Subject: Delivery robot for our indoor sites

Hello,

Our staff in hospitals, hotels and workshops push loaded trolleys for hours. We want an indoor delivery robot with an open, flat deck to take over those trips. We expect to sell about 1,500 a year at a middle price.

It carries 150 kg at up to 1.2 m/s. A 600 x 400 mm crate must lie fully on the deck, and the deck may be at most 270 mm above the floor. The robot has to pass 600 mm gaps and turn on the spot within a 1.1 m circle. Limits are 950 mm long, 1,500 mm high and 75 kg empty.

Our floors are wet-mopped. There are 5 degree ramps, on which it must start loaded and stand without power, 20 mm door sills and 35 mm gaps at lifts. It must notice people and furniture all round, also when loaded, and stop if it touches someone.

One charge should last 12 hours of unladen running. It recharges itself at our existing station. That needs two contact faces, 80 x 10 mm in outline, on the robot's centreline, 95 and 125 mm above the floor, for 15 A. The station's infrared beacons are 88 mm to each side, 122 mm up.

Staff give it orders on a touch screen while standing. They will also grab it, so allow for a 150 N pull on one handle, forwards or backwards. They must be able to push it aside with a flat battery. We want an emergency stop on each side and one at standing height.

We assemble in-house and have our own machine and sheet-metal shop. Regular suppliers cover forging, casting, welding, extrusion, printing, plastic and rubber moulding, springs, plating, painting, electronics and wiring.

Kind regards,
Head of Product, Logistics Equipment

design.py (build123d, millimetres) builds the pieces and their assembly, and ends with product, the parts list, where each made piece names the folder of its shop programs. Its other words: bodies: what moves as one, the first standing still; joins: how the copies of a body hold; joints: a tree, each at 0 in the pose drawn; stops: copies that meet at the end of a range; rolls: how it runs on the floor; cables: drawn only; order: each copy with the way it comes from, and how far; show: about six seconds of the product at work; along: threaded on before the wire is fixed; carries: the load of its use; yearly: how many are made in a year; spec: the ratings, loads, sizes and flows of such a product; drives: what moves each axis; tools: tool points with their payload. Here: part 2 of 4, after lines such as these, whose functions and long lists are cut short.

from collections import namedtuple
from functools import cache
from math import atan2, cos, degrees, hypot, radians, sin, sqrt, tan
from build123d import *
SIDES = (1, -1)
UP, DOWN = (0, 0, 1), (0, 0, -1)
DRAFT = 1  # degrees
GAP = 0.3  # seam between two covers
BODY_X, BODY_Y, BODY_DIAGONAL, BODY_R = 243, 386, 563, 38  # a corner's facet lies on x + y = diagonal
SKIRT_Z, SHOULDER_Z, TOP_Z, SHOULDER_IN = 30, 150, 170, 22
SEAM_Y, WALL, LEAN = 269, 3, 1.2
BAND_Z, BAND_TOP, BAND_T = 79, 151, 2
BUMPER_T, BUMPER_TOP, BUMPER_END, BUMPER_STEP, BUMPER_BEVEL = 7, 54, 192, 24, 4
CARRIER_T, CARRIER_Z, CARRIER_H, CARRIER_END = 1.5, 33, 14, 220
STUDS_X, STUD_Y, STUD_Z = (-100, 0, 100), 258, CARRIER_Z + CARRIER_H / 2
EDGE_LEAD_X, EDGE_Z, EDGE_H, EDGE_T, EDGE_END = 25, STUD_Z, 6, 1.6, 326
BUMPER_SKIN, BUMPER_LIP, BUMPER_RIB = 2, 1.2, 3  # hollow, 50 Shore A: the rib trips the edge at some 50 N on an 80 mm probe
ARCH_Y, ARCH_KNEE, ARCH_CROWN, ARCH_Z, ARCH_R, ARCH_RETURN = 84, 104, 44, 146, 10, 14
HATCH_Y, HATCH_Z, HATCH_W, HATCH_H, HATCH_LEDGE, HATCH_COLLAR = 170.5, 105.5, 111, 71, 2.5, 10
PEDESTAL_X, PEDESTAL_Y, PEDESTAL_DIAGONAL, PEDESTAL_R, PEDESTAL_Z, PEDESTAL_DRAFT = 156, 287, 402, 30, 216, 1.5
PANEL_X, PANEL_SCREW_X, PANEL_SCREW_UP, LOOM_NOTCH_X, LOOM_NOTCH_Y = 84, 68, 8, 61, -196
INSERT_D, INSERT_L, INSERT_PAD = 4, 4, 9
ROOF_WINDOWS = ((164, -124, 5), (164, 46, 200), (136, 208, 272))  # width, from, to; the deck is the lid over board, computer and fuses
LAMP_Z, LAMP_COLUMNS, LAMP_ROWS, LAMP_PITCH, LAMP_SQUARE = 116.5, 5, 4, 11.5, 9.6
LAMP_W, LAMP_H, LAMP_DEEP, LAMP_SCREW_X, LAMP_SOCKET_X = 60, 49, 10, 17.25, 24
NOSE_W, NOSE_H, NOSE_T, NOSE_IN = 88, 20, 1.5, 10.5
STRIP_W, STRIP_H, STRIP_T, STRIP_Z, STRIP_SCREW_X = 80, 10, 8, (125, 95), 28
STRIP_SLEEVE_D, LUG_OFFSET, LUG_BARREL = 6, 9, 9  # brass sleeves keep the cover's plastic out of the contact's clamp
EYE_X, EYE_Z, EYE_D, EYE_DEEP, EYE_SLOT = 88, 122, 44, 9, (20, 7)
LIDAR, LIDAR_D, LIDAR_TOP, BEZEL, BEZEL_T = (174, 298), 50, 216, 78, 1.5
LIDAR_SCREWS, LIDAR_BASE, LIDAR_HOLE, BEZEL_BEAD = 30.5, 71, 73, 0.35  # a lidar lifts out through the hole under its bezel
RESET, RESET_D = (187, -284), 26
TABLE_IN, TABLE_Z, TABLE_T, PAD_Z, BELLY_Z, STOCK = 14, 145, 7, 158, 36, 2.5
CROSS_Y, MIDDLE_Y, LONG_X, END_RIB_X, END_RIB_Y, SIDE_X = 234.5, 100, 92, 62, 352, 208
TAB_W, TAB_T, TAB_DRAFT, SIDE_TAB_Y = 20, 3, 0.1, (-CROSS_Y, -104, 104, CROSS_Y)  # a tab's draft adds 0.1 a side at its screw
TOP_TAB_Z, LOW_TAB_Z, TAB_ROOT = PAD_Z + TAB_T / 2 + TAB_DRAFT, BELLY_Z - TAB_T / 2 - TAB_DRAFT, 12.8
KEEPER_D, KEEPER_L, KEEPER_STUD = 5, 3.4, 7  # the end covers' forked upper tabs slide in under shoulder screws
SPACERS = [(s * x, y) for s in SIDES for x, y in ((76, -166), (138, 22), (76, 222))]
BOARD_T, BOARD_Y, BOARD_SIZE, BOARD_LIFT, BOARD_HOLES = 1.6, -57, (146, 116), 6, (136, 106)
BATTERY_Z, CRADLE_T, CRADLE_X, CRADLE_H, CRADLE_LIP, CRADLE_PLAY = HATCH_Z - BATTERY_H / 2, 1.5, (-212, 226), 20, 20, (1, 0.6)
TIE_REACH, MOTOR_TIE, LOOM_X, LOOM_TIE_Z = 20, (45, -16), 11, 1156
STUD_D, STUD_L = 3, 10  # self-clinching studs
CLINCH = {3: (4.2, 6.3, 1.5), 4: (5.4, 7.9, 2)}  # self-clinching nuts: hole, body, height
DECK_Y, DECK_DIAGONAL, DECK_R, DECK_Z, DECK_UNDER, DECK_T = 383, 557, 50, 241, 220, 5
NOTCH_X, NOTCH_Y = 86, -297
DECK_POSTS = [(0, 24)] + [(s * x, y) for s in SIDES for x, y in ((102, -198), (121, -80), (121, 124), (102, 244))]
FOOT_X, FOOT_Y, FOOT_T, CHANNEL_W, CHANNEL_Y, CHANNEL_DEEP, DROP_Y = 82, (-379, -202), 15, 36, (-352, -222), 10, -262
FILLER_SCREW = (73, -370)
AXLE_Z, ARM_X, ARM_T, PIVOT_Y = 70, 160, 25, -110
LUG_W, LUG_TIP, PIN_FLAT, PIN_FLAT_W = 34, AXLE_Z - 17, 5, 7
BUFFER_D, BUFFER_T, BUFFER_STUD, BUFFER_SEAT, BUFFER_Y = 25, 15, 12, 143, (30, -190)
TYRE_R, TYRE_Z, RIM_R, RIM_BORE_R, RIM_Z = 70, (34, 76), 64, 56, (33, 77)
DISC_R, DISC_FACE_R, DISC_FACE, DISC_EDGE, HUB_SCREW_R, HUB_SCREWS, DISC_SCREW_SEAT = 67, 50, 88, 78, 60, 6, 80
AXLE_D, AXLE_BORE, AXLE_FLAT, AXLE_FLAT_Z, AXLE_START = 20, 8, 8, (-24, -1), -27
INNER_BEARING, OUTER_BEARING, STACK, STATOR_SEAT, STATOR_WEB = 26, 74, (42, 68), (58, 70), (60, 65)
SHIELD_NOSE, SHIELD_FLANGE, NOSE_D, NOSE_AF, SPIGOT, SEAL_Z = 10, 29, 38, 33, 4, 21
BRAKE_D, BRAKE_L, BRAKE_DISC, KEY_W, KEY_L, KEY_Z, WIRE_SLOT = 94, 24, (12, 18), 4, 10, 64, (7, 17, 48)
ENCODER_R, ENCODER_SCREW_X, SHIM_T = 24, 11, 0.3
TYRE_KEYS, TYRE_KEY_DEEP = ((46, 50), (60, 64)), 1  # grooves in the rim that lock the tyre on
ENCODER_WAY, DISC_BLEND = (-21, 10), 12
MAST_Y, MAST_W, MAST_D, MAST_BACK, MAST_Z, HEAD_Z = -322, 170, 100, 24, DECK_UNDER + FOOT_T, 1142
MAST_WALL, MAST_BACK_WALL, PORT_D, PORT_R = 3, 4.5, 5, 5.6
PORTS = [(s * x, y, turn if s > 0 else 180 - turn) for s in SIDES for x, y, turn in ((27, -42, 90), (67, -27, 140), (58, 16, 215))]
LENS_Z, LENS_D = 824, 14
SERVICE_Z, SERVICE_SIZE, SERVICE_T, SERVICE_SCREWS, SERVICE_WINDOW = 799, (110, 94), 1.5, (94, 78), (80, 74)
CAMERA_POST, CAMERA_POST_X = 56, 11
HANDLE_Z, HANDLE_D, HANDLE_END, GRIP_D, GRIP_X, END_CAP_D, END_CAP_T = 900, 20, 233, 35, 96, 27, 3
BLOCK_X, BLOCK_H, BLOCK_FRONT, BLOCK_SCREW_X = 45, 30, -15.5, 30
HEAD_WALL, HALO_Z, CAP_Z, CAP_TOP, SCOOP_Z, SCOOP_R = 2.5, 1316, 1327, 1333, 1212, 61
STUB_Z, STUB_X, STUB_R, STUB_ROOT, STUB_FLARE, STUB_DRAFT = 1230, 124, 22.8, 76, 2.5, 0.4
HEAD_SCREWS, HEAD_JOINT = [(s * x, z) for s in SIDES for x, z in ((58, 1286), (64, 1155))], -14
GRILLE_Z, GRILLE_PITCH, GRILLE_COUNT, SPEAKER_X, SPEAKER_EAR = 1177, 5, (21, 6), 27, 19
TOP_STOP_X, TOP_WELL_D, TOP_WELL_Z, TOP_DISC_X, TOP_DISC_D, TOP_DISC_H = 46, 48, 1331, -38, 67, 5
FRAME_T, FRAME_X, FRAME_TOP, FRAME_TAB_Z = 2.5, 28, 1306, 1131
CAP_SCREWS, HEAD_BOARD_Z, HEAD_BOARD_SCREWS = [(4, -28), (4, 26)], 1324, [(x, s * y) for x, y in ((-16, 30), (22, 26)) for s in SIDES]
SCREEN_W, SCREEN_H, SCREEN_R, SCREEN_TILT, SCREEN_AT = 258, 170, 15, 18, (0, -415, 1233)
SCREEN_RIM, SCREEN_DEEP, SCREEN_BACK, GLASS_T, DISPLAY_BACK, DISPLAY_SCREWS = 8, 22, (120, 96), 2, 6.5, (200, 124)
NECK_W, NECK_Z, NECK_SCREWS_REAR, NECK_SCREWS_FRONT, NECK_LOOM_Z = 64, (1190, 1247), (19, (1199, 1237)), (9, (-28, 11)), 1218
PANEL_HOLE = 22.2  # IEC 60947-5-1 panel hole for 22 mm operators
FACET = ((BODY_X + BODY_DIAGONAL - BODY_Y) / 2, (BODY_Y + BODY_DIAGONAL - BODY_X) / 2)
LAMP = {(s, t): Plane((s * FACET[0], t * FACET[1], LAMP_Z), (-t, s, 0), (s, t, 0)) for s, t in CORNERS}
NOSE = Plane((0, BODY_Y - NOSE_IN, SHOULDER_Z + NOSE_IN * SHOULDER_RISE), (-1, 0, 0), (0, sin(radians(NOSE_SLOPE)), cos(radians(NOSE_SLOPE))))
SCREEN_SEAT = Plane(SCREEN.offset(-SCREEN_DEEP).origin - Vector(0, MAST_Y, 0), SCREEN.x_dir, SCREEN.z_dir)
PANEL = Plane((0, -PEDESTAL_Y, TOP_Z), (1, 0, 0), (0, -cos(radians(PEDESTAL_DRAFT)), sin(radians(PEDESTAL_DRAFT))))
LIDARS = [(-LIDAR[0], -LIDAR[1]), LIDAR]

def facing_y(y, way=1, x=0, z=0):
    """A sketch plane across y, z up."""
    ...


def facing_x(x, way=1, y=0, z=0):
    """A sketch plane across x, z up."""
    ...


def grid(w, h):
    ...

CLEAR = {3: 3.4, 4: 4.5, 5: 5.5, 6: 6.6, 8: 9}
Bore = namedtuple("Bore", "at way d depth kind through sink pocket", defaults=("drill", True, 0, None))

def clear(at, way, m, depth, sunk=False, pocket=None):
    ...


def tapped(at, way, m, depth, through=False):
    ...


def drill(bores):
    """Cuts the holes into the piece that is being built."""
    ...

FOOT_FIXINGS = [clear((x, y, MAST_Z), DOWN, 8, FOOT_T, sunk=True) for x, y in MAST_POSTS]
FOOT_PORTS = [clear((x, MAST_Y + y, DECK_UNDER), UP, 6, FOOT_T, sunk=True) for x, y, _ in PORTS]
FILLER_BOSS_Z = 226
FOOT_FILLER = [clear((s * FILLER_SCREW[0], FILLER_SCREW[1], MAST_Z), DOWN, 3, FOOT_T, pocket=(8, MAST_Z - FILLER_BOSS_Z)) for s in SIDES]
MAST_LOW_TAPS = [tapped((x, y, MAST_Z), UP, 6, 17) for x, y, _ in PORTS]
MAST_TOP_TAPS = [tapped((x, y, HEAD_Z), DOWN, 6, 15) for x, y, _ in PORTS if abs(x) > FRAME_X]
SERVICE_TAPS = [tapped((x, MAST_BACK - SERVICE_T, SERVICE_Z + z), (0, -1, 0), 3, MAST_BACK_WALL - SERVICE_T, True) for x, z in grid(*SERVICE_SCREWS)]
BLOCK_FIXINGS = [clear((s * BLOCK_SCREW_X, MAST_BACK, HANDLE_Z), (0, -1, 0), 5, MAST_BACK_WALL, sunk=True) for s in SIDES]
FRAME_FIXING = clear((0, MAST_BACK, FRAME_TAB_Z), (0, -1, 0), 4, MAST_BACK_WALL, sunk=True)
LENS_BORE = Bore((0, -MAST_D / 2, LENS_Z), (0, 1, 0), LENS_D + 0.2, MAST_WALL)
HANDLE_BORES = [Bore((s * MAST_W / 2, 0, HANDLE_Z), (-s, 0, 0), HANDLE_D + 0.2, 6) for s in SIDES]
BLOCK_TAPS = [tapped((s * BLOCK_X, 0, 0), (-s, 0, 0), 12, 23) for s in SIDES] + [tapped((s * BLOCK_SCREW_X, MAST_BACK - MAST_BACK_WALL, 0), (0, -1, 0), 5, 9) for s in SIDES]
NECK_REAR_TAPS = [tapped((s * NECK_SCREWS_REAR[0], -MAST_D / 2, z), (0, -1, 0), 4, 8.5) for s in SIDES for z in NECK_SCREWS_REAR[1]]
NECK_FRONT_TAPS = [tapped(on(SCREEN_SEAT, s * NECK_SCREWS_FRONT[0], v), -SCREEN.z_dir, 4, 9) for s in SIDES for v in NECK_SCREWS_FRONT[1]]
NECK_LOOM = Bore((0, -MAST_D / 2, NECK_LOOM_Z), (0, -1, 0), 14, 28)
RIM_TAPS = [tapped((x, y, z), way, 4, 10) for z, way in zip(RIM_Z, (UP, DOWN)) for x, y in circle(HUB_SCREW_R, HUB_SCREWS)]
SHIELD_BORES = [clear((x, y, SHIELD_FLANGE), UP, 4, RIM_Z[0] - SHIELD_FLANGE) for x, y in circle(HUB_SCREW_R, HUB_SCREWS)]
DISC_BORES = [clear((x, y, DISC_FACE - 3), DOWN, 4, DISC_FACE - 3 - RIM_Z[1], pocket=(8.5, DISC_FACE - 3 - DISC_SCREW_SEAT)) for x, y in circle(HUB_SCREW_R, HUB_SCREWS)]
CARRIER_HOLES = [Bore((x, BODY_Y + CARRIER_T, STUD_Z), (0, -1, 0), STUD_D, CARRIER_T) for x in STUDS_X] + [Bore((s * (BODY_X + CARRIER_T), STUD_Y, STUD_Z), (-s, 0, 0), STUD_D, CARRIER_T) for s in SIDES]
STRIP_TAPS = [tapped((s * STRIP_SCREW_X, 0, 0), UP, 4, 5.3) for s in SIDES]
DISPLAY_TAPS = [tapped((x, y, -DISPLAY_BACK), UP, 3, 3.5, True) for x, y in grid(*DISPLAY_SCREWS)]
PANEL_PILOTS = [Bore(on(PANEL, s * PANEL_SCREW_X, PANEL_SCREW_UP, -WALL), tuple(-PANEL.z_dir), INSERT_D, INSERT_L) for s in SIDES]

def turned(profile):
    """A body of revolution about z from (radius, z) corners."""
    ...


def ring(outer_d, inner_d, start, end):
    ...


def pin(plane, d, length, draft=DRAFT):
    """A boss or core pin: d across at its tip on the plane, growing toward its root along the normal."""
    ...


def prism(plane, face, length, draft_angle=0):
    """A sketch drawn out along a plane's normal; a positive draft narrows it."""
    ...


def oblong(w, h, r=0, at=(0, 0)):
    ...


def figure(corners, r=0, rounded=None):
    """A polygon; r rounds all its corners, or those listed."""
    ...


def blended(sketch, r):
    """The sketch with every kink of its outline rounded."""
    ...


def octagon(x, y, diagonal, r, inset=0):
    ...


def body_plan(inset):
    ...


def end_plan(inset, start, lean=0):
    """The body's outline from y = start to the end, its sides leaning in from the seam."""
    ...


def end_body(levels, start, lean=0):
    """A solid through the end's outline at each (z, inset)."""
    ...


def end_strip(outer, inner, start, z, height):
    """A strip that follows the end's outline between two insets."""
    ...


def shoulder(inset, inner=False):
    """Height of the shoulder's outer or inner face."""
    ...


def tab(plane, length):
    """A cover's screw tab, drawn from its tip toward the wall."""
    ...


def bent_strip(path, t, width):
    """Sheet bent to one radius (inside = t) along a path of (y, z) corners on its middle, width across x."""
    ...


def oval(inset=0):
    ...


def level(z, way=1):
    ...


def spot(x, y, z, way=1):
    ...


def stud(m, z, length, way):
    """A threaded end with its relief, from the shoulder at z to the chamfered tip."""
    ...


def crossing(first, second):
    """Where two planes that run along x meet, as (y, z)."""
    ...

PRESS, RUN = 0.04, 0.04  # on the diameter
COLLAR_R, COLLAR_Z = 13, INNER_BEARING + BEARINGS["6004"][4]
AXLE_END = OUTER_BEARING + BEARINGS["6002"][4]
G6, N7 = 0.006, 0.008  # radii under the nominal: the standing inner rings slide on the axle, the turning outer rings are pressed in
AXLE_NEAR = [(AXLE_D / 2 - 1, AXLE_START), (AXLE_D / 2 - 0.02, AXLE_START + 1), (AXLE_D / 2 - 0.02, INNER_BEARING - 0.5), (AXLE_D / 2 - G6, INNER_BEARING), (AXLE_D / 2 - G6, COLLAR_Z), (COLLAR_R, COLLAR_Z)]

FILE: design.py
AXLE_FAR = [(7, AXLE_END), (7.5 - G6, AXLE_END - 0.5), (7.5 - G6, OUTER_BEARING), (9.5, OUTER_BEARING), (9.5, STATOR_SEAT[1]), (10.5, STATOR_SEAT[1]), (11.015, STATOR_SEAT[1] - 0.5), (11.015, STATOR_SEAT[0]), (COLLAR_R, STATOR_SEAT[0])]
AXLE_WAY = Bore((0, 0, AXLE_START), UP, AXLE_BORE, STATOR_SEAT[0] - 1.5 - AXLE_START, through=False, sink=AXLE_BORE + 3)
KEY_FLOOR = 11 - 2.5  # DIN 6885 keyway for a 4 x 4 key


@cache
def make_axle():
    with BuildPart() as part:
        add(turned([(0, AXLE_START), *AXLE_NEAR, *reversed(AXLE_FAR), (0, AXLE_END)]))
        drill([AXLE_WAY])
        add(prism(facing_y(-AXLE_FLAT, -1, z=sum(AXLE_FLAT_Z) / 2), oblong(30, AXLE_FLAT_Z[1] - AXLE_FLAT_Z[0]), 5), mode=Mode.SUBTRACT)
        add(prism(facing_y(-KEY_FLOOR, -1, z=KEY_Z), oblong(KEY_W, KEY_L, KEY_W), 5), mode=Mode.SUBTRACT)
        add(prism(facing_y(0, -1, z=WIRE_SLOT[2]), oblong(*WIRE_SLOT[:2], WIRE_SLOT[0]), 15), mode=Mode.SUBTRACT)
    return part.part


LAND = (RIM_Z[0] + SPIGOT + 1, STACK[0])  # the magnet ring's shoulder
RIM_INSIDE = [(RIM_BORE_R + 0.6, RIM_Z[0]), (RIM_BORE_R, RIM_Z[0] + 1), (RIM_BORE_R, LAND[0]), (RIM_BORE_R - 1, LAND[0]), (RIM_BORE_R - 1, LAND[1]), (RIM_BORE_R, LAND[1]), (RIM_BORE_R, RIM_Z[1] - 1), (RIM_BORE_R + 0.6, RIM_Z[1])]


def tyre_keys():
    return [ring(2 * RIM_R + 2, 2 * (RIM_R - TYRE_KEY_DEEP), *ends) for ends in TYRE_KEYS]


@cache
def make_rim():
    with BuildPart() as part:
        add(turned([(RIM_R, RIM_Z[0]), *RIM_INSIDE, (RIM_R, RIM_Z[1])]))
        add(tyre_keys(), mode=Mode.SUBTRACT)
        drill(RIM_TAPS)
    return part.part


@cache
def make_tyre():
    with BuildPart() as part:
        with BuildSketch(Plane.XZ) as section:
            with BuildLine():
                Polyline((TYRE_R - 0.8, TYRE_Z[0]), (RIM_R, TYRE_Z[0]), (RIM_R, TYRE_Z[1]), (TYRE_R - 0.8, TYRE_Z[1]))
                ThreePointArc((TYRE_R - 0.8, TYRE_Z[1]), (TYRE_R, sum(TYRE_Z) / 2), (TYRE_R - 0.8, TYRE_Z[0]))
            make_face()
            fillet(section.vertices().group_by(Axis.X)[-1], 2)
        revolve(axis=Axis.Z)
        add(tyre_keys())
    return part.part


SPIGOT_R, O_GROOVE = RIM_BORE_R - RUN / 2, (1.2, 2)  # depth and width for a 1.5 cord
O_RING_Z = (RIM_Z[0] + SPIGOT / 2, RIM_Z[1] - SPIGOT / 2)
SHIELD_NEAR = [(NOSE_D / 2 - 0.5, SHIELD_NOSE), (NOSE_D / 2, SHIELD_NOSE + 0.5), (NOSE_D / 2, INNER_BEARING - 1), (26, INNER_BEARING - 1), (40, SHIELD_FLANGE), (RIM_R, SHIELD_FLANGE)]
SHIELD_FAR = [(SPIGOT_R - 0.4, RIM_Z[0] + SPIGOT), (SPIGOT_R, RIM_Z[0] + SPIGOT - 0.4), (SPIGOT_R, RIM_Z[0]), (RIM_R, RIM_Z[0])]
SHIELD_INSIDE = [(21.5, RIM_Z[0] + SPIGOT), (21 - N7, RIM_Z[0] + SPIGOT - 0.5), (21 - N7, INNER_BEARING), (17, INNER_BEARING), (17, INNER_BEARING - 0.5), (14, INNER_BEARING - 0.5), (14, SEAL_Z), (11, SEAL_Z), (11, SHIELD_NOSE)]


def o_groove(z):
    return ring(2 * RIM_BORE_R + 1, 2 * (RIM_BORE_R - O_GROOVE[0]), z - O_GROOVE[1] / 2, z + O_GROOVE[1] / 2)


@cache
def make_inner_shield():
    with BuildPart() as part:
        add(turned([*SHIELD_NEAR, *reversed(SHIELD_FAR), *SHIELD_INSIDE]))
        add(o_groove(O_RING_Z[0]), mode=Mode.SUBTRACT)
        add([prism(spot(0, s * (NOSE_AF / 2 + 5), BRAKE_DISC[1] + 1, -1), oblong(30, 10), 12) for s in SIDES], mode=Mode.SUBTRACT)
        drill(SHIELD_BORES)
    return part.part


DISC_BOSS = STATOR_SEAT[1] + 1
DISC_NEAR = [(19.5, DISC_BOSS), (20, DISC_BOSS + 0.5), (20, RIM_Z[1] - SPIGOT), (SPIGOT_R - 0.4, RIM_Z[1] - SPIGOT), (SPIGOT_R, RIM_Z[1] - SPIGOT + 0.4), (SPIGOT_R, RIM_Z[1]), (DISC_R, RIM_Z[1])]
DISC_FAR = [(DISC_FACE_R, DISC_FACE), (DISC_R, DISC_EDGE)]
DISC_INSIDE = [(16.5, DISC_BOSS), (16 - N7, DISC_BOSS + 0.5), (16 - N7, AXLE_END + SHIM_T), (13, AXLE_END + SHIM_T), (13, AXLE_END + 1.5)]  # a shim sets the bearings' end play


@cache
def make_wheel_disc():
    with BuildPart() as part:
        with BuildSketch(Plane.XZ):
            add(figure([*DISC_NEAR, *reversed(DISC_FAR), (0, DISC_FACE), (0, DISC_INSIDE[-1][1]), *reversed(DISC_INSIDE)], DISC_BLEND, DISC_FAR[:1]))
        revolve(axis=Axis.Z)
        add(o_groove(O_RING_Z[1]), mode=Mode.SUBTRACT)
        drill(DISC_BORES)
    return part.part


# ---------------------------------------------------------------- covers

BAND_IN = BAND_T + WALL


@cache
def end_room():
    """What the end cover's inner face encloses, carried on past its edges."""
    return end_body([(-20, WALL), (BAND_Z - 6, WALL), (BAND_Z - 2, BAND_IN), (shoulder(BAND_IN, True), BAND_IN), (shoulder(SHOULDER_IN, True), SHOULDER_IN), (TOP_Z + 50, SHOULDER_IN)], SEAM_Y - 5, LEAN)


def end_cover():
    with BuildPart() as part:
        add(end_body([(SKIRT_Z, 0), (BAND_Z - BAND_T, 0), (BAND_Z, BAND_T), (shoulder(BAND_T), BAND_T), (TOP_Z, SHOULDER_IN)], SEAM_Y + GAP, LEAN))
        add(end_room(), mode=Mode.SUBTRACT)
        tip = END_RIB_Y - 8
        for z, reach in ((TOP_TAB_Z, BODY_Y - TAB_ROOT), (LOW_TAB_Z, BODY_Y - 1)):
            add([tab(facing_y(tip, 1, s * END_RIB_X, z), reach - tip) for s in SIDES])
        slot = oblong(KEEPER_D + 0.3, 40, 40, (0, KEEPER_D / 2 + 0.15 - 20))
        add([prism(spot(s * END_RIB_X, END_RIB_Y, PAD_Z - 1), slot, TAB_T + 2) for s in SIDES], mode=Mode.SUBTRACT)
        for s in SIDES:  # lamp windows, behind the band
            add(prism(facing_y(SEAM_Y + 40, 1, s * (FACET[0] - 2.5), LAMP_Z), oblong(47.5, LAMP_H + 2, 1), 90, -DRAFT), mode=Mode.SUBTRACT)
        drill([clear((x, BODY_Y, STUD_Z), (0, -1, 0), 3, WALL) for x in STUDS_X] + [Bore((EDGE_LEAD_X, BODY_Y, EDGE_Z), (0, -1, 0), 5, WALL)])
    return part.part


END_TAB_BORES = [clear((s * END_RIB_X, END_RIB_Y, LOW_TAB_Z - TAB_T / 2), UP, 4, TAB_T) for s in SIDES]


def nose_opening(reach=5):
    """The stepped opening of the nose window, as the slide forms it."""
    with BuildPart() as part:
        add(prism(NOSE.offset(-NOSE_T), oblong(NOSE_W + GAP, NOSE_H + GAP, NOSE_H), NOSE_T + reach))
        add(prism(NOSE.offset(-WALL), oblong(NOSE_W - 4, NOSE_H - 4, NOSE_H), WALL))
    return part.part


def front_moulding():
    with BuildPart() as part:
        add(end_cover())
        add(nose_opening(), mode=Mode.SUBTRACT)
        add(prism(facing_y(BODY_Y - 8, z=101), oblong(92, 34, 6), 10), mode=Mode.SUBTRACT)  # the lower camera looks through the band, which passes infrared
    return part.part


def rear_moulding():
    with BuildPart() as part:
        add(end_cover())
        drill([Bore((s * EYE_X, BODY_Y - BAND_T, EYE_Z), (0, -1, 0), EYE_D + 2 * GAP, WALL) for s in SIDES])
        drill([Bore((s * STRIP_SCREW_X, BODY_Y - BAND_T, z), (0, -1, 0), STRIP_SLEEVE_D + 0.2, WALL) for s in SIDES for z in STRIP_Z])
    return part.part


def drilled(moulding, bores):
    """A moulding with the holes that lie across its pull."""
    with BuildPart() as part:
        add(moulding)
        drill(bores)
    return part.part


def make_front_cover():
    return drilled(front_moulding(), END_TAB_BORES)


def make_rear_cover():
    return drilled(rear_moulding(), END_TAB_BORES)


def lamp_squares(side):
    with BuildSketch() as sketch:
        with GridLocations(LAMP_PITCH, LAMP_PITCH, LAMP_COLUMNS, LAMP_ROWS):
            Rectangle(side, side)
    return sketch.sketch


def make_front_band():
    with BuildPart() as part:
        add(end_strip(0, BAND_T, SEAM_Y + GAP, BAND_Z + GAP, BAND_TOP - BAND_Z - GAP))
        add([prism(LAMP[s, 1].offset(-BAND_T - 1), lamp_squares(LAMP_SQUARE), BAND_T + 2) for s in SIDES], mode=Mode.SUBTRACT)
    return part.part


def make_rear_band():
    with BuildPart() as part:
        add(make_front_band())
        with BuildSketch(facing_y(BODY_Y)):
            with Locations(*[(s * EYE_X, EYE_Z) for s in SIDES]):
                Circle(EYE_D / 2 + GAP)
            with Locations(*[(0, z) for z in STRIP_Z]):
                RectangleRounded(STRIP_W + 2 * GAP, STRIP_H + 2 * GAP, 2)
        extrude(amount=-BAND_T, mode=Mode.SUBTRACT)
    return part.part


LENS_BACK = BAND_T + 1.5


def lens_room():
    return prism(level(-LAMP_DEEP), oblong(LAMP_W - 3, LAMP_H - 3, 1), LAMP_DEEP - LENS_BACK, DRAFT)


@cache
def make_lamp_lens():
    with BuildPart() as part:
        add(prism(level(-BAND_T, -1), oblong(LAMP_W, LAMP_H, 2), LAMP_DEEP - BAND_T, DRAFT))
        add(lens_room(), mode=Mode.SUBTRACT)
        add(prism(level(-BAND_T), lamp_squares(LAMP_SQUARE - 0.3), BAND_T))
        add([pin(spot(s * LAMP_SCREW_X, 0, -LAMP_DEEP), 4.6, LAMP_DEEP - LENS_BACK) for s in SIDES])
        add([pin(spot(s * LAMP_SCREW_X, 0, -LENS_BACK - 0.5, -1), 1.7, LAMP_DEEP, 0.5) for s in SIDES], mode=Mode.SUBTRACT)
    return part.part


def make_nose_window():
    return prism(level(0), oblong(NOSE_W, NOSE_H, NOSE_H), NOSE_T)


EYE_FLOOR_R = 13
EYE_DISH = [(0, -EYE_DEEP), (EYE_FLOOR_R, -EYE_DEEP), (EYE_D / 2 - 2, 0)]
EYE_BACK = [(EYE_D / 2 - 2, -BAND_IN - 1.5), (EYE_D / 2 - 2.2, -4.5), (EYE_D / 2 - 3.1, -4.5), (EYE_FLOOR_R + 1, -EYE_DEEP - 2)]


@cache
def make_dock_eye():
    """A dished cup whose slot screens an infrared docking receiver."""
    r = EYE_D / 2
    with BuildPart() as part:
        add(turned([*EYE_DISH, (r - 0.1, 0), (r, -BAND_IN), (r + 2.5, -BAND_IN), (r + 2.5, -BAND_IN - 1.5), *EYE_BACK, (0, -EYE_DEEP - 2)]))
        add(prism(level(-EYE_DEEP - 3), oblong(EYE_SLOT[1], EYE_SLOT[0], EYE_SLOT[1]), 4), mode=Mode.SUBTRACT)
    return part.part


@cache
def make_charging_strip():
    with BuildPart() as part:
        with BuildSketch():
            RectangleRounded(STRIP_W, STRIP_H, 2)
        extrude(amount=STRIP_T)
        chamfer(part.edges().group_by(Axis.Z)[-1], 1)
        drill(STRIP_TAPS)
    return part.part


def bumper_groove():
    """The bumper's hollow, with the rib that bears on the safety edge; in the legs it is only as deep as the carrier."""
    skin, top = BUMPER_SKIN - BUMPER_T, BUMPER_TOP - BUMPER_LIP
    with BuildPart() as part:
        add(end_body([(SKIRT_Z + BUMPER_LIP, skin), (BUMPER_TOP - BUMPER_BEVEL, skin), (top, skin + BUMPER_BEVEL - BUMPER_LIP)], 0))
        Box(2 * (BODY_X + CARRIER_T), 3 * BODY_Y, 3 * BUMPER_TOP, mode=Mode.INTERSECT)
        rib = end_strip(-BUMPER_T, -CARRIER_T - EDGE_T, CARRIER_END, EDGE_Z - BUMPER_RIB / 2, BUMPER_RIB)
        add(rib.split(facing_y(EDGE_END), Keep.TOP), mode=Mode.SUBTRACT)
    return part.part

@cache
def make_bumper():
    with BuildPart() as part:
        add(end_body([(SKIRT_Z, -BUMPER_T), (BUMPER_TOP - BUMPER_BEVEL, -BUMPER_T), (BUMPER_TOP, BUMPER_BEVEL - BUMPER_T)], BUMPER_END))
        add(prism(level(0), end_plan(0, 0), 80), mode=Mode.SUBTRACT)
        add(bumper_groove(), mode=Mode.SUBTRACT)
        for s, end in ((-1, BUMPER_END), (1, BUMPER_END + BUMPER_STEP)):
            nose = [(end - 1, BUMPER_TOP - 9), (end + 9, BUMPER_TOP + 1), (BUMPER_END - 2, BUMPER_TOP + 1), (BUMPER_END - 2, BUMPER_TOP - 9)]
            add(prism(facing_x(s * BODY_X - 10), figure(nose), 20), mode=Mode.SUBTRACT)
        step = [(BODY_X + 2.5, BUMPER_END - 1), (BODY_X + BUMPER_T, BUMPER_END + BUMPER_STEP), (BODY_X + 9, BUMPER_END + BUMPER_STEP), (BODY_X + 9, BUMPER_END - 1)]
        add(prism(level(0), figure(step), 80), mode=Mode.SUBTRACT)
    return part.part


@cache
def make_bumper_carrier():
    with BuildPart() as part:
        add(end_strip(-CARRIER_T, 0, CARRIER_END, CARRIER_Z + 0.1, CARRIER_H - 0.2))
        drill(CARRIER_HOLES + [Bore((EDGE_LEAD_X, BODY_Y, EDGE_Z), (0, 1, 0), 4, CARRIER_T)])
    return part.part


def arch(grow=0):
    y, crown, z = ARCH_Y + grow, ARCH_CROWN + grow * 0.4, ARCH_Z + grow
    corners = [(y, ARCH_KNEE + grow * 0.4), (crown, z), (-crown, z), (-y, ARCH_KNEE + grow * 0.4)]
    return figure([(y, 0), *corners, (-y, 0)], ARCH_R + grow, corners)


def side_room(reach=60):
    """What lies inside the side panel's inner face, as (x, z)."""
    x = BODY_X - WALL
    return figure([(x, -20), (x, shoulder(WALL, True)), (BODY_X - SHOULDER_IN, shoulder(SHOULDER_IN, True)), (BODY_X - SHOULDER_IN, TOP_Z + 50), (x - reach, TOP_Z + 50), (x - reach, -20)])


SIDE_TAB_BORES = [clear((SIDE_X, y, TOP_TAB_Z + TAB_T / 2), DOWN, 4, TAB_T) for y in SIDE_TAB_Y] + [clear((SIDE_X, s * CROSS_Y, LOW_TAB_Z - TAB_T / 2), UP, 4, TAB_T) for s in SIDES]


def arch_relief():
    """A bevel behind the arch's crown, along the cone of the rising wheel disc."""
    x = BODY_X - WALL
    return prism(facing_y(ARCH_CROWN - 10, -1), figure([(x, ARCH_Z - 1), (x + 2.7, ARCH_Z - 1), (x, ARCH_Z + 2.5)]), 2 * (ARCH_CROWN - 10))


def side_panel():
    inner, tip = BODY_X - WALL, SIDE_X - 8
    with BuildPart() as part:
        add(prism(facing_y(SEAM_Y, -1), figure([(BODY_X, SKIRT_Z), (BODY_X, SHOULDER_Z), (BODY_X - SHOULDER_IN, TOP_Z), (BODY_X - SHOULDER_IN, SKIRT_Z)]), 2 * SEAM_Y))
        add(prism(facing_y(SEAM_Y + 1, -1), side_room(), 2 * SEAM_Y + 2), mode=Mode.SUBTRACT)
        with BuildSketch() as returns:
            add(arch(2.4))
            add(oblong(300, ARCH_Z - 12 - SKIRT_Z - 2, 0, (0, (ARCH_Z - 12 + SKIRT_Z + 2) / 2)), mode=Mode.INTERSECT)
        add(prism(facing_x(inner, -1), returns.sketch, ARCH_RETURN - WALL, DRAFT))
        add(prism(facing_x(BODY_X, -1), arch(), ARCH_RETURN + 1, -DRAFT), mode=Mode.SUBTRACT)
        add(arch_relief(), mode=Mode.SUBTRACT)
        add([prism(facing_x(inner - 1, 1, s * SEAM_Y, STUD_Z), oblong(2 * (SEAM_Y - STUD_Y + CLEAR[3]), CLEAR[3], CLEAR[3]), WALL + 2) for s in SIDES], mode=Mode.SUBTRACT)  # for the bumpers' studs
        add([tab(facing_x(tip, 1, y, TOP_TAB_Z), BODY_X - TAB_ROOT - tip) for y in SIDE_TAB_Y])
        add([tab(facing_x(tip, 1, s * CROSS_Y, LOW_TAB_Z), BODY_X - 1 - tip) for s in SIDES])
    return part.part


FINGER = (3, 28, 4)  # the notch under the hatch: its middle behind the hatch's, width, height


def finger_notch(grow=0):
    return oblong(FINGER[1] + 2 * grow, 3 * FINGER[2] + 2 * grow, 2 + grow, (FINGER[0], (FINGER[2] - HATCH_H) / 2))


def hatch_rebate():
    with BuildSketch() as sketch:
        RectangleRounded(HATCH_W, HATCH_H, 6)
        add(finger_notch())
    return prism(facing_x(BODY_X - WALL, 1, HATCH_Y, HATCH_Z), sketch.sketch, WALL + 1)


def battery_opening(grow=0):
    """Seen from inside. Its sill is level with the tray's floor; the notch runs on through it, for a finger behind the hatch and for the battery's catch."""
    sill, top = BATTERY_Z - HATCH_Z, HATCH_H / 2 - HATCH_LEDGE
    with BuildSketch() as sketch:
        add(oblong(HATCH_W - 2 * HATCH_LEDGE + 2 * grow, top - sill + 2 * grow, 3 + grow, (0, (top + sill) / 2)))
        add(finger_notch(grow).mirror(Plane.YZ))
    return sketch.sketch


def left_moulding():
    face = facing_x(BODY_X - WALL, -1, HATCH_Y, HATCH_Z)
    with BuildPart() as part:
        add(side_panel())
        add(prism(face, oblong(HATCH_W + 6, HATCH_H + 10, 7, (0, -2)), 2))
        add(prism(face, battery_opening(2.2), HATCH_COLLAR, DRAFT))
        add(hatch_rebate(), mode=Mode.SUBTRACT)
        add(prism(face, battery_opening(), HATCH_COLLAR + 1, -DRAFT), mode=Mode.SUBTRACT)
    return part.part


def make_left_panel():
    return drilled(left_moulding(), SIDE_TAB_BORES)


def make_right_panel():
    return drilled(side_panel(), SIDE_TAB_BORES)


HOOK_W, HOOK_T, BARB, BARB_RAMP = 10, 1.6, 0.8, 40  # the ramp, in degrees, lets go at a pull of some 40 N
HOOK_X, HOOK_L = HATCH_W / 2 - HATCH_LEDGE - 0.1, HATCH_COLLAR - 0.2
BARB_DEEP = HOOK_L + BARB / tan(radians(BARB_RAMP))


def make_hatch():
    """The battery door: two hooks snap behind the opening's collar."""
    with BuildPart() as part:
        add(prism(level(0), oblong(HATCH_W - 2 * GAP, HATCH_H - 2 * GAP, 6 - GAP), WALL))
        for s in SIDES:
            hook = [(HOOK_X, 0), (HOOK_X, -HOOK_L), (HOOK_X + BARB, -BARB_DEEP), (HOOK_X - 0.4, -BARB_DEEP - 2.5), (HOOK_X - HOOK_T + 0.3, -BARB_DEEP - 2.5), (HOOK_X - HOOK_T, 0)]
            add(prism(facing_y(HOOK_W / 2, -1), figure([(s * x, z) for x, z in hook]), HOOK_W))
    return part.part


def pedestal(inset, z, top):
    """The pedestal's outer body or, with an inset, its room; its front is set back for the service panel."""
    with BuildSketch() as plan:
        add(octagon(PEDESTAL_X, PEDESTAL_Y, PEDESTAL_DIAGONAL, PEDESTAL_R, inset - (TOP_Z - z) * tan(radians(PEDESTAL_DRAFT))))
    with BuildPart() as part:
        add(prism(level(z), plan.sketch, top - z, PEDESTAL_DRAFT))
        recess = [(-PANEL_X - inset, -10), (PANEL_X + inset, -10), (PANEL_X + inset + 1.5, 60), (-PANEL_X - inset - 1.5, 60)]
        add(prism(PANEL.offset(-WALL - inset), figure(recess), 12), mode=Mode.SUBTRACT)
    return part.part


def loom_notch():
    notch = [(-LOOM_NOTCH_X, TOP_Z + 4), (LOOM_NOTCH_X, TOP_Z + 4), (LOOM_NOTCH_X + 1.5, PEDESTAL_Z + 5), (-LOOM_NOTCH_X - 1.5, PEDESTAL_Z + 5)]
    return prism(facing_y(LOOM_NOTCH_Y, -1), figure(notch), PEDESTAL_Y + LOOM_NOTCH_Y)


def top_plan():
    with BuildSketch() as plan:
        add(body_plan(SHOULDER_IN + GAP))
        for turn in (0, 180):
            add(end_plan(SHOULDER_IN + GAP, -BODY_Y, LEAN), rotation=turn, mode=Mode.INTERSECT)
    return plan.sketch


def top_moulding():
    with BuildPart() as part:
        add(prism(level(TOP_Z - WALL), top_plan(), WALL))
        add(pedestal(0, TOP_Z, PEDESTAL_Z))
        add(pedestal(WALL, TOP_Z - WALL, PEDESTAL_Z - WALL), mode=Mode.SUBTRACT)
        add(loom_notch(), mode=Mode.SUBTRACT)
        add([prism(level(PEDESTAL_Z - WALL), oblong(w, b - a, 8, (0, (a + b) / 2)), WALL) for w, a, b in ROOF_WINDOWS], mode=Mode.SUBTRACT)
        for s in SIDES:  # pads for the panel's inserts
            pad = [(s * PANEL_SCREW_X + u * (INSERT_PAD / 2 + lean), v) for u, lean, v in ((-1, 0, PANEL_SCREW_UP - 5), (1, 0, PANEL_SCREW_UP - 5), (1, 0.5, PEDESTAL_Z - TOP_Z - 2), (-1, 0.5, PEDESTAL_Z - TOP_Z - 2))]
            add(prism(PANEL.offset(-WALL - INSERT_L), figure(pad), INSERT_L - 1))
        drill([Bore((x, y, TOP_Z), DOWN, LIDAR_HOLE, WALL) for x, y in LIDARS] + [Bore((*RESET, TOP_Z), DOWN, PANEL_HOLE, WALL)])
        drill([Bore((x, y, PEDESTAL_Z), DOWN, 25, WALL) for x, y in DECK_POSTS] + [clear((x, y, PEDESTAL_Z), DOWN, 4, WALL) for x, y in SPACERS])
    return part.part


def make_top_cover():
    return drilled(top_moulding(), PANEL_PILOTS)


BEZEL_R = LIDAR_HOLE / 2 - 0.1
BEZEL_SPIGOT = [(BEZEL_R - 1.3, 0), (BEZEL_R - 1.2, -WALL - 2), (BEZEL_R - 0.3, -WALL - 2), (BEZEL_R + 0.1 + BEZEL_BEAD, -WALL - 0.5), (BEZEL_R, -WALL), (BEZEL_R, 0)]


@cache
def make_lidar_bezel():
    with BuildPart() as part:
        with BuildSketch():
            RectangleRounded(BEZEL, BEZEL, 16)
            add(Pos(-LIDAR[0], -LIDAR[1]) * body_plan(SHOULDER_IN + 3), mode=Mode.INTERSECT)
            add(Pos(-LIDAR[0], -LIDAR[1]) * octagon(PEDESTAL_X, PEDESTAL_Y, PEDESTAL_DIAGONAL, PEDESTAL_R, -3), mode=Mode.SUBTRACT)
            Circle(LIDAR_D / 2 + 1, mode=Mode.SUBTRACT)
        extrude(amount=BEZEL_T)
        add(turned(BEZEL_SPIGOT))  # its bead snaps under the top cover
    return part.part


def make_pedestal_panel():
    with BuildPart() as part:
        add(prism(level(-WALL), oblong(2 * (PANEL_X - GAP), PEDESTAL_Z - TOP_Z - GAP, 3, (0, (PEDESTAL_Z - TOP_Z + GAP) / 2)), WALL))
        drill([clear((s * PANEL_SCREW_X, PANEL_SCREW_UP, 0), DOWN, 3, WALL, pocket=(8, 1.5)) for s in SIDES])
    return part.part


def make_filler():
    """Closes the deck's notch ahead of the mast."""
    x = NOTCH_X - 0.7
    with BuildPart() as part:
        add(prism(level(DECK_Z - WALL), oblong(2 * x, DECK_Y + NOTCH_Y - 0.5, 0, (0, (NOTCH_Y - 0.5 - DECK_Y) / 2)), WALL))
        add(prism(spot(0, MAST_Y, DECK_Z - WALL - 1), oval(-0.5), WALL + 2), mode=Mode.SUBTRACT)
        add(prism(level(DECK_Z - WALL - 1), oblong(2 * NOTCH_X, 60, 0, (0, MAST_Y + 16)), WALL + 2), mode=Mode.SUBTRACT)
        add(prism(spot(0, WALL / 2 - DECK_Y, DECK_Z - WALL, -1), oblong(2 * x, WALL), DECK_Z - WALL - DECK_UNDER, DRAFT))
        for s in SIDES:
            add(pin(spot(s * FILLER_SCREW[0], FILLER_SCREW[1], FILLER_BOSS_Z), 6.4, DECK_Z - WALL - FILLER_BOSS_Z))
            add(pin(spot(s * FILLER_SCREW[0], FILLER_SCREW[1], DECK_Z - WALL, -1), 2.2, 13, 0.5), mode=Mode.SUBTRACT)
    return part.part


# ---------------------------------------------------------------- mast and head


def foot_outline():
    return oblong(2 * FOOT_X, FOOT_Y[1] - FOOT_Y[0], 3, (0, sum(FOOT_Y) / 2))


def foot_channel(start=CHANNEL_Y[0]):
    return oblong(CHANNEL_W, CHANNEL_Y[1] - start, 7, (0, (start + CHANNEL_Y[1]) / 2))


def make_mast_foot():
    """Carries the mast ahead of the pedestal, above the lidars' scan plane."""
    with BuildPart() as part:
        add(prism(level(DECK_UNDER), foot_outline(), FOOT_T))
        add(prism(level(MAST_Z - CHANNEL_DEEP), foot_channel(), CHANNEL_DEEP), mode=Mode.SUBTRACT)
        add(prism(level(DECK_UNDER), foot_channel(DROP_Y), FOOT_T), mode=Mode.SUBTRACT)
        drill(FOOT_FIXINGS + FOOT_PORTS + FOOT_FILLER)
    return part.part


def mast_section():
    with BuildSketch() as outside:
        add(oval())
        add(oblong(200, 60, 0, (0, MAST_BACK + 30)), mode=Mode.SUBTRACT)
        fillet(outside.vertices().group_by(Axis.Y)[-1], 5)
    with BuildSketch() as hollow:
        add(oval(MAST_WALL))
        add(oblong(200, 60, 0, (0, MAST_BACK - MAST_BACK_WALL + 30)), mode=Mode.SUBTRACT)
        with Locations(*[p[:2] for p in PORTS]):
            Circle(PORT_R, mode=Mode.SUBTRACT)
    with BuildSketch() as section:
        add(outside.sketch)
        add(blended(hollow.sketch, 1.5), mode=Mode.SUBTRACT)
        with Locations(*[Location(p[:2], p[2]) for p in PORTS]):
            Circle(PORT_D / 2, mode=Mode.SUBTRACT)
            Rectangle(PORT_R + 1, PORT_D / 2, align=(Align.MIN, Align.CENTER), mode=Mode.SUBTRACT)
    return section.sketch


def make_mast():
    with BuildPart() as part:
        add(prism(level(MAST_Z), mast_section(), HEAD_Z - MAST_Z))
        add(prism(facing_y(MAST_BACK, -1, z=SERVICE_Z), oblong(SERVICE_SIZE[0] + 1, SERVICE_SIZE[1] + 1, 6.5), SERVICE_T), mode=Mode.SUBTRACT)
        add(prism(facing_y(MAST_BACK, -1, z=SERVICE_Z), oblong(*SERVICE_WINDOW, 6.5), MAST_BACK_WALL + 1), mode=Mode.SUBTRACT)
        drill([*MAST_LOW_TAPS, *MAST_TOP_TAPS, *SERVICE_TAPS, *BLOCK_FIXINGS, FRAME_FIXING, LENS_BORE, *HANDLE_BORES])
    return part.part


def make_mast_hatch():
    with BuildPart() as part:
        with BuildSketch():
            RectangleRounded(*SERVICE_SIZE, 6)
            with Locations(*grid(*SERVICE_SCREWS)):
                Circle(CLEAR[3] / 2, mode=Mode.SUBTRACT)
            with Locations(*[(s * CAMERA_POST_X, LENS_Z - SERVICE_Z) for s in SIDES]):
                Circle(2.1, mode=Mode.SUBTRACT)
        extrude(amount=SERVICE_T)
    return part.part


def make_handle_block():
    back = MAST_BACK - MAST_BACK_WALL
    with BuildPart() as part:
        with Locations((0, (back + BLOCK_FRONT) / 2, 0)):
            Box(2 * BLOCK_X, back - BLOCK_FRONT, BLOCK_H)
        drill(BLOCK_TAPS)
    return part.part


HANDLE_L, HANDLE_STUD = HANDLE_END - BLOCK_X, 20
HANDLE_SOCKET = Bore((0, 0, HANDLE_L), DOWN, 12, 30, through=False)
HANDLE_TOMMY = Bore((HANDLE_D / 2, 0, HANDLE_L - 45), (-1, 0, 0), 6, HANDLE_D)  # under the grip; a bar through it screws the handle home


@cache
def make_handle():
    with BuildPart() as part:
        add(turned([(0, -HANDLE_STUD), *reversed(stud(12, 0, HANDLE_STUD, -1)), (HANDLE_D / 2, 0), (HANDLE_D / 2, HANDLE_L), (0, HANDLE_L)]))
        drill([HANDLE_SOCKET, HANDLE_TOMMY])
    return part.part


GRIP_BORE = HANDLE_D - 0.6


@cache
def make_grip():
    return ring(GRIP_D, GRIP_BORE, 0, HANDLE_END - GRIP_X)


END_CAP = [(5.5, -12), (6.05, -11), (6.05, 0), (END_CAP_D / 2, 0), (END_CAP_D / 2, END_CAP_T - 1), (END_CAP_D / 2 - 1, END_CAP_T)]


@cache
def make_end_cap():
    return turned([(0, END_CAP[0][1]), *END_CAP, (0, END_CAP_T)])


@cache
def head_body(inset):
    """The head's outer body or, with an inset, its room: an oval, scooped flat behind, with a stub on each side."""
    past = 40 * bool(inset)
    with BuildPart() as part:
        add(prism(level(HEAD_Z - past), oval(inset), HALO_Z - HEAD_Z + 2 * past))
        with BuildSketch(Plane.YZ):
            with Locations((MAST_BACK + SCOOP_R, SCOOP_Z)):
                Circle(SCOOP_R + inset)
                Rectangle(2 * (SCOOP_R + inset), 200, align=(Align.CENTER, Align.MAX))
        extrude(amount=MAST_W, both=True, mode=Mode.SUBTRACT)
        r, x = STUB_R - inset, STUB_X - inset
        stub = turned([(0, STUB_ROOT), (r + STUB_FLARE, STUB_ROOT), (r, x - STUB_DRAFT), (0, x)])
        add([Plane((0, 0, STUB_Z), UP, (s, 0, 0)).location * stub for s in SIDES])
    return part.part


def head_core():
    """The head's room and the holes for the two side stops."""
    return [head_body(HEAD_WALL), facing_x(0, z=STUB_Z).location * ring(PANEL_HOLE, 0, -STUB_X - 1, STUB_X + 1)]


def head_shell(side):
    with BuildPart() as part:
        add(head_body(0))
        for room in head_core():
            add(room, mode=Mode.SUBTRACT)
        split(bisect_by=facing_y(0, side), keep=Keep.TOP)
    return part.part


def within_head(shapes):
    return [shape & head_body(HEAD_WALL / 2) for shape in shapes]


def microphone_slots():
    return [prism(facing_y(0, -1, s * MAST_W / 2, 1160), oblong(10, 13), 2) for s in SIDES]


def make_head_front():
    with BuildPart() as part:
        add(head_shell(-1))
        add(within_head([pin(facing_y(HEAD_JOINT, -1, x, z), 6.6, 40, 0.6) for x, z in HEAD_SCREWS]))
        add([pin(facing_y(HEAD_JOINT - 19, 1, x, z), 2.5, 20, 0.6) for x, z in HEAD_SCREWS], mode=Mode.SUBTRACT)
        drill([clear(b.at, (0, 1, 0), 4, HEAD_WALL) for b in NECK_REAR_TAPS] + [NECK_LOOM._replace(way=(0, 1, 0), depth=HEAD_WALL)])
        add(microphone_slots(), mode=Mode.SUBTRACT)
    return part.part


def head_wells():
    return [pin(facing_y(HEAD_JOINT + HEAD_WALL, 1, x, z), 7.2, 75, 0.6) for x, z in HEAD_SCREWS]


SPEAKER_Y = MAST_BACK - HEAD_WALL - 4
SPEAKER_SCREWS = [(s * SPEAKER_X, GRILLE_Z + t * SPEAKER_EAR) for s in SIDES for t in SIDES]


def make_head_rear():
    with BuildPart() as part:
        add(head_shell(1))
        add(within_head([pin(facing_y(HEAD_JOINT, 1, x, z), 10.4, 75, 0.6) for x, z in HEAD_SCREWS]))
        add(head_wells(), mode=Mode.SUBTRACT)
        drill([Bore((x, HEAD_JOINT, z), (0, 1, 0), 3.9, HEAD_WALL) for x, z in HEAD_SCREWS])
        add([pin(facing_y(SPEAKER_Y, 1, x, z), 4.6, 5) for x, z in SPEAKER_SCREWS])
        add([pin(facing_y(SPEAKER_Y + 5.2, -1, x, z), 1.7, 6, 0.5) for x, z in SPEAKER_SCREWS], mode=Mode.SUBTRACT)
        with BuildSketch(facing_y(MAST_BACK, z=GRILLE_Z)):
            with GridLocations(GRILLE_PITCH, GRILLE_PITCH, *GRILLE_COUNT):
                Circle(1.1)
        extrude(amount=-HEAD_WALL, mode=Mode.SUBTRACT)
    return part.part


FRAME_FRONT = HEAD_WALL - MAST_D / 2 + FRAME_T / 2
FRAME_REAR = MAST_BACK - MAST_BACK_WALL - FRAME_T / 2
FRAME_PATH = [(FRAME_REAR, FRAME_TAB_Z - 8), (FRAME_REAR, HEAD_Z + FRAME_T / 2), (FRAME_FRONT, HEAD_Z + FRAME_T / 2), (FRAME_FRONT, FRAME_TOP - FRAME_T / 2), (34, FRAME_TOP - FRAME_T / 2)]
FRAME_NUT = Bore((0, FRAME_REAR - FRAME_T / 2, FRAME_TAB_Z), (0, 1, 0), CLINCH[4][0], FRAME_T)
LOOM_TIES = [Bore((s * LOOM_X, FRAME_FRONT + FRAME_T / 2, LOOM_TIE_Z), (0, -1, 0), STUD_D, FRAME_T) for s in SIDES]


def make_head_frame():
    back = MAST_BACK - HEAD_WALL - GAP
    wing = [(FRAME_X - 1, -37), (MAST_W / 2, -37), (MAST_W / 2, back), (FRAME_X + 10, back), (FRAME_X + 10, 9), (FRAME_X - 1, 9)]
    with BuildSketch() as wings:
        add([figure([(s * x, y) for x, y in wing], 3, [(s * x, y) for x, y in wing[3:5]]) for s in SIDES])
        add(oval(HEAD_WALL + GAP), mode=Mode.INTERSECT)
    with BuildPart() as part:
        add(bent_strip(FRAME_PATH, FRAME_T, 2 * FRAME_X))
        add(prism(level(HEAD_Z), wings.sketch, FRAME_T))
        add(prism(level(HEAD_Z), oblong(44, 26, 8, (0, -16)), FRAME_T), mode=Mode.SUBTRACT)
        drill([clear(b.at, UP, 6, FRAME_T) for b in MAST_TOP_TAPS] + [Bore((x, y, FRAME_TOP), DOWN, 3.9, FRAME_T) for x, y in CAP_SCREWS] + [FRAME_NUT, *LOOM_TIES])
        drill([clear((b.at[0], FRAME_FRONT - FRAME_T / 2, b.at[2]), (0, 1, 0), 4, FRAME_T) for b in NECK_REAR_TAPS] + [Bore((0, FRAME_FRONT - FRAME_T / 2, NECK_LOOM_Z), (0, 1, 0), NECK_LOOM.d, FRAME_T)])
    return part.part


def make_light_band():
    with BuildPart() as part:
        add(prism(level(HALO_Z), oval(), CAP_Z - HALO_Z, DRAFT))
        add(prism(level(HALO_Z + 2), oval(HEAD_WALL), CAP_Z, -DRAFT) & prism(level(HALO_Z), oval(), CAP_Z - HALO_Z + 1), mode=Mode.SUBTRACT)
        add(prism(level(HALO_Z - 3), oval(HEAD_WALL + 0.2), 3))  # spigot
        add(prism(level(HALO_Z - 3), oval(HEAD_WALL + 2), 6, -DRAFT), mode=Mode.SUBTRACT)
    return part.part


def cap_well(grow=0):
    return pin(spot(TOP_STOP_X, 0, TOP_WELL_Z - grow), TOP_WELL_D + 2 * grow, CAP_TOP - TOP_WELL_Z + (grow - 1 if grow else 1), 3)


def cap_room():
    return prism(level(CAP_Z), oval(HEAD_WALL + 0.2), CAP_TOP - HEAD_WALL - CAP_Z, 2)


def make_head_cap():
    under = CAP_TOP - HEAD_WALL
    with BuildPart() as part:
        add(prism(level(CAP_Z), oval(0.2), CAP_TOP - CAP_Z, 2))
        fillet(part.edges().group_by(Axis.Z)[-1], 2.5)
        add(cap_room(), mode=Mode.SUBTRACT)
        add(cap_well(HEAD_WALL))
        add(cap_well(), mode=Mode.SUBTRACT)
        drill([Bore((TOP_STOP_X, 0, TOP_WELL_Z), DOWN, PANEL_HOLE, HEAD_WALL), Bore((TOP_DISC_X, 0, CAP_TOP), DOWN, 16.2, HEAD_WALL)])
        for points, z, d, pilot in ((CAP_SCREWS, FRAME_TOP, 6.6, 2.5), (HEAD_BOARD_SCREWS, HEAD_BOARD_Z, 4.6, 1.7)):
            add([pin(spot(x, y, z), d, under - z, 0.6) for x, y in points])
            add([pin(spot(x, y, under, -1), pilot, under - z + 1, 0.6) for x, y in points], mode=Mode.SUBTRACT)
    return part.part


TOP_DISC_SEAT = TOP_DISC_H - 1.5
TOP_DISC_UNDER = [(10, 0), (10.1, 1.8), (13.5, 1.8), (14.2, TOP_DISC_H - 2), (TOP_DISC_D / 2 - 2.1, TOP_DISC_H - 2), (TOP_DISC_D / 2 - 2, 0)]


@cache
def make_top_disc():
    r = TOP_DISC_D / 2
    return turned([(8.1, 0), *TOP_DISC_UNDER, (r, 0), (r - 0.1, TOP_DISC_H - 0.8), (r - 0.9, TOP_DISC_H), (12.2, TOP_DISC_H), (12, TOP_DISC_SEAT), (8.2, TOP_DISC_SEAT)])


def neck_section():
    """The screen bracket's profile, as (y, z)."""
    front = [crossing(level(z), SCREEN_SEAT) for z in NECK_Z]
    return [(-MAST_D / 2, NECK_Z[0]), (-MAST_D / 2, NECK_Z[1]), front[1], front[0]]


def make_screen_bracket():
    with BuildPart() as part:
        add(prism(facing_x(-NECK_W / 2), figure(neck_section()), NECK_W))
        drill([*NECK_REAR_TAPS, *NECK_FRONT_TAPS, NECK_LOOM])
    return part.part


def screen_body(inset):
    """The screen shell's outer body or, with an inset, its room."""
    w, h, rim = SCREEN_W - 2 * inset, SCREEN_H - 2 * inset, SCREEN_RIM - 0.8 * inset
    ledge = 4 * bool(inset)
    sections = [(0, w - ledge, h - ledge, SCREEN_R - inset), (-rim, w - ledge - 0.5, h - ledge - 0.5, SCREEN_R - inset - 0.25), (inset - SCREEN_DEEP, SCREEN_BACK[0] - inset / 2, SCREEN_BACK[1] - inset / 2, 12)]
    with BuildPart() as part:
        loft([Pos(0, 0, z) * oblong(a, b, r) for z, a, b, r in sections], ruled=True)
    return part.part


GLASS = (SCREEN_W - 4.4, SCREEN_H - 4.4, SCREEN_R - 2.2)
SCREEN_LOOM = tuple(SCREEN_SEAT.to_local_coords(Vector(0, *crossing(level(NECK_LOOM_Z), SCREEN_SEAT))))[1]


def glass_rebate():
    return prism(level(-GLASS_T), oblong(GLASS[0] + 0.4, GLASS[1] + 0.4, GLASS[2] + 0.2), GLASS_T)


def screen_wells():
    return [pin(spot(*b.at[:2], -DISPLAY_BACK - 2, -1), 6.6, SCREEN_DEEP) for b in DISPLAY_TAPS]


def make_screen_shell():
    with BuildPart() as part:
        add(screen_body(0))
        add(screen_body(HEAD_WALL), mode=Mode.SUBTRACT)
        add(glass_rebate(), mode=Mode.SUBTRACT)
        add([pin(spot(*b.at, -1), 10.4, SCREEN_DEEP) & screen_body(HEAD_WALL / 2) for b in DISPLAY_TAPS])
        add(screen_wells(), mode=Mode.SUBTRACT)
        drill([clear(b.at, DOWN, 3, 2) for b in DISPLAY_TAPS])
        drill([clear((s * NECK_SCREWS_FRONT[0], v, -SCREEN_DEEP), UP, 4, HEAD_WALL) for s in SIDES for v in NECK_SCREWS_FRONT[1]] + [Bore((0, SCREEN_LOOM, -SCREEN_DEEP), UP, 16, HEAD_WALL)])
    return part.part


# ---------------------------------------------------------------- circuit boards


def board(outline, holes):
    with BuildPart() as part:
        with BuildSketch():
            add(outline)
            for x, y, d in holes:
                with Locations((x, y)):
                    Circle(d / 2, mode=Mode.SUBTRACT)
        extrude(amount=BOARD_T)
    return part.part


@cache
def make_lamp_board():
    return board(oblong(LAMP_W - 1, LAMP_H - 1, 2), [(s * LAMP_SCREW_X, 0, 2.7) for s in SIDES])


def make_control_board():
    return board(oblong(*BOARD_SIZE, 3), [(x, y, 3.2) for x, y in grid(*BOARD_HOLES)])


def make_head_board():
    """Hangs face down under the cap, so its y runs against the mast's."""
    return board(oval(8), [(TOP_STOP_X, 0, 34), (TOP_DISC_X, 0, 26), *[(x, -y, 9) for x, y in CAP_SCREWS], *[(x, -y, 2.7) for x, y in HEAD_BOARD_SCREWS]])


# Sockets of the control board: name -> (x, y) on the board
SOCKET_ROWS = {1: ["lamp FL", "spare L", "reset", "brake L", "eye L", "lamp RL"], -1: ["lamp FR", "brake R", "edge R", "spare R", "eye R", "lamp RR"]}
SOCKETS = {name: (s * 67, -40 + 16 * k) for s, row in SOCKET_ROWS.items() for k, name in enumerate(row)}
SOCKETS |= {name: (x, -52) for name, x in (("safety", -44), ("edge F", -20), ("mast", 4), ("supply", 31), ("driver", 50))} | {"computer": (-30, 52), "charge": (54, 52), "converters": (14, -16)}

HEAD_SOCKETS = {"loom": (-38, 26), "stop": (42, 27), "stop L": (35, -27), "speaker L": (46, -27), "stop R": (-34, -27), "speaker R": (-45, -27), "power": (-61, 0)}

# ---------------------------------------------------------------- bought parts

HEX_KEY = {3: 2.5, 4: 3, 5: 4, 6: 5, 8: 6}


@cache
def screw(kind, d, length):
    """cap ISO 4762, button ISO 7380, sunk ISO 10642, pan (tapping)."""
    head = {"cap": lambda: [(r := {3: 5.5, 4: 7, 5: 8.5, 6: 10, 8: 13}[d] / 2, 0), (r, 0.9 * d), (r - 0.1 * d, d), (0, d)],
            "button": lambda: [(r := {3: 5.7, 4: 7.6, 5: 9.5, 6: 10.5, 8: 14}[d] / 2, 0), (r, 0.08 * d), (0.85 * r, 0.27 * d), (0.42 * r, 0.55 * d), (0, 0.55 * d)],
            "sunk": lambda: [(1.12 * d, 0), (0, 0)],
            "pan": lambda: [(0.95 * d, 0), (0.95 * d, 0.45 * d), (0.62 * d, 0.83 * d), (0, 0.83 * d)]}[kind]()
    tip = 0.8 * d if kind == "pan" else 0.1 * d
    with BuildPart() as part:
        add(turned([(0, -length), (0.1 * d if kind == "pan" else 0.4 * d, -length), (d / 2, tip - length), (d / 2, -0.62 * d if kind == "sunk" else 0), *head]))
        with BuildSketch(level(head[-1][1])):
            if kind == "pan":
                Rectangle(d, 0.25 * d)
                Rectangle(0.25 * d, d)
            else:
                RegularPolygon(HEX_KEY[d] / 2 if kind == "cap" else 0.31 * d, 6, major_radius=False)
        extrude(amount=-0.4 * d, mode=Mode.SUBTRACT)
    return part.part


@cache
def hexagon(af, bore, height):
    with BuildPart() as part:
        with BuildSketch():
            RegularPolygon(af / 2, 6, major_radius=False)
            Circle(bore / 2, mode=Mode.SUBTRACT)
        extrude(amount=height)
    return part.part


@cache
def make_set_screw():
    length = AXLE_Z - PIN_FLAT - LUG_TIP
    with BuildPart() as part:
        add(turned([(0, -length), (2, -length), (2.5, 0.5 - length), (2.5, 0), (0, 0)]))
        with BuildSketch():
            RegularPolygon(1.25, 6, major_radius=False)
        extrude(amount=-3, mode=Mode.SUBTRACT)
    return part.part


@cache
def make_keeper():
    with BuildPart() as part:
        add(turned([(0, -KEEPER_STUD), (2, -KEEPER_STUD), (2, 0), (KEEPER_D / 2, 0), (KEEPER_D / 2, KEEPER_L), (4.5, KEEPER_L), (4.5, KEEPER_L + 3), (0, KEEPER_L + 3)]))
        with BuildSketch(level(KEEPER_L + 3)):
            RegularPolygon(1.25, 6, major_radius=False)
        extrude(amount=-2, mode=Mode.SUBTRACT)
    return part.part


@cache
def make_buffer():
    return turned([(0, -BUFFER_T), (BUFFER_D / 2, -BUFFER_T), (BUFFER_D / 2, 0), (3, 0), (3, BUFFER_STUD), (0, BUFFER_STUD)])


@cache
def make_key():
    return prism(Plane.XY, oblong(KEY_W, KEY_L, KEY_W), KEY_W)


@cache
def make_dock_receiver():
    return prism(Plane.XY, oblong(16, 24, 4), 8)


@cache
def make_cable_bush():
    r = NECK_LOOM.d / 2
    return turned([(r - 1, -TABLE_T), (r, -TABLE_T), (r, 0), (r + 1.5, 0), (r + 1.5, 1), (r, 1), (r - 1, 0)])


TIE_TAP = tapped((0, 0, 0), UP, STUD_D, 10)


@cache
def make_cable_tie():
    """A tie on a threaded post, drawn round a 6 mm cable that runs along y."""
    with BuildPart() as part:
        add(turned([(0, 0), (4, 0), (4, TIE_REACH - 7), (1.8, TIE_REACH - 5), (1.8, TIE_REACH - 3.4), (0, TIE_REACH - 3.4)]))
        drill([TIE_TAP])
        add(facing_y(0, z=TIE_REACH).location * ring(8.4, 6, -2, 2))
    return part.part


@cache
def clinch_nut(m):
    hole, body, height = CLINCH[m]
    return turned([(m / 2, -0.9), (hole / 2, -0.9), (hole / 2, 0), (body / 2, 0), (body / 2, height), (m / 2, height)])
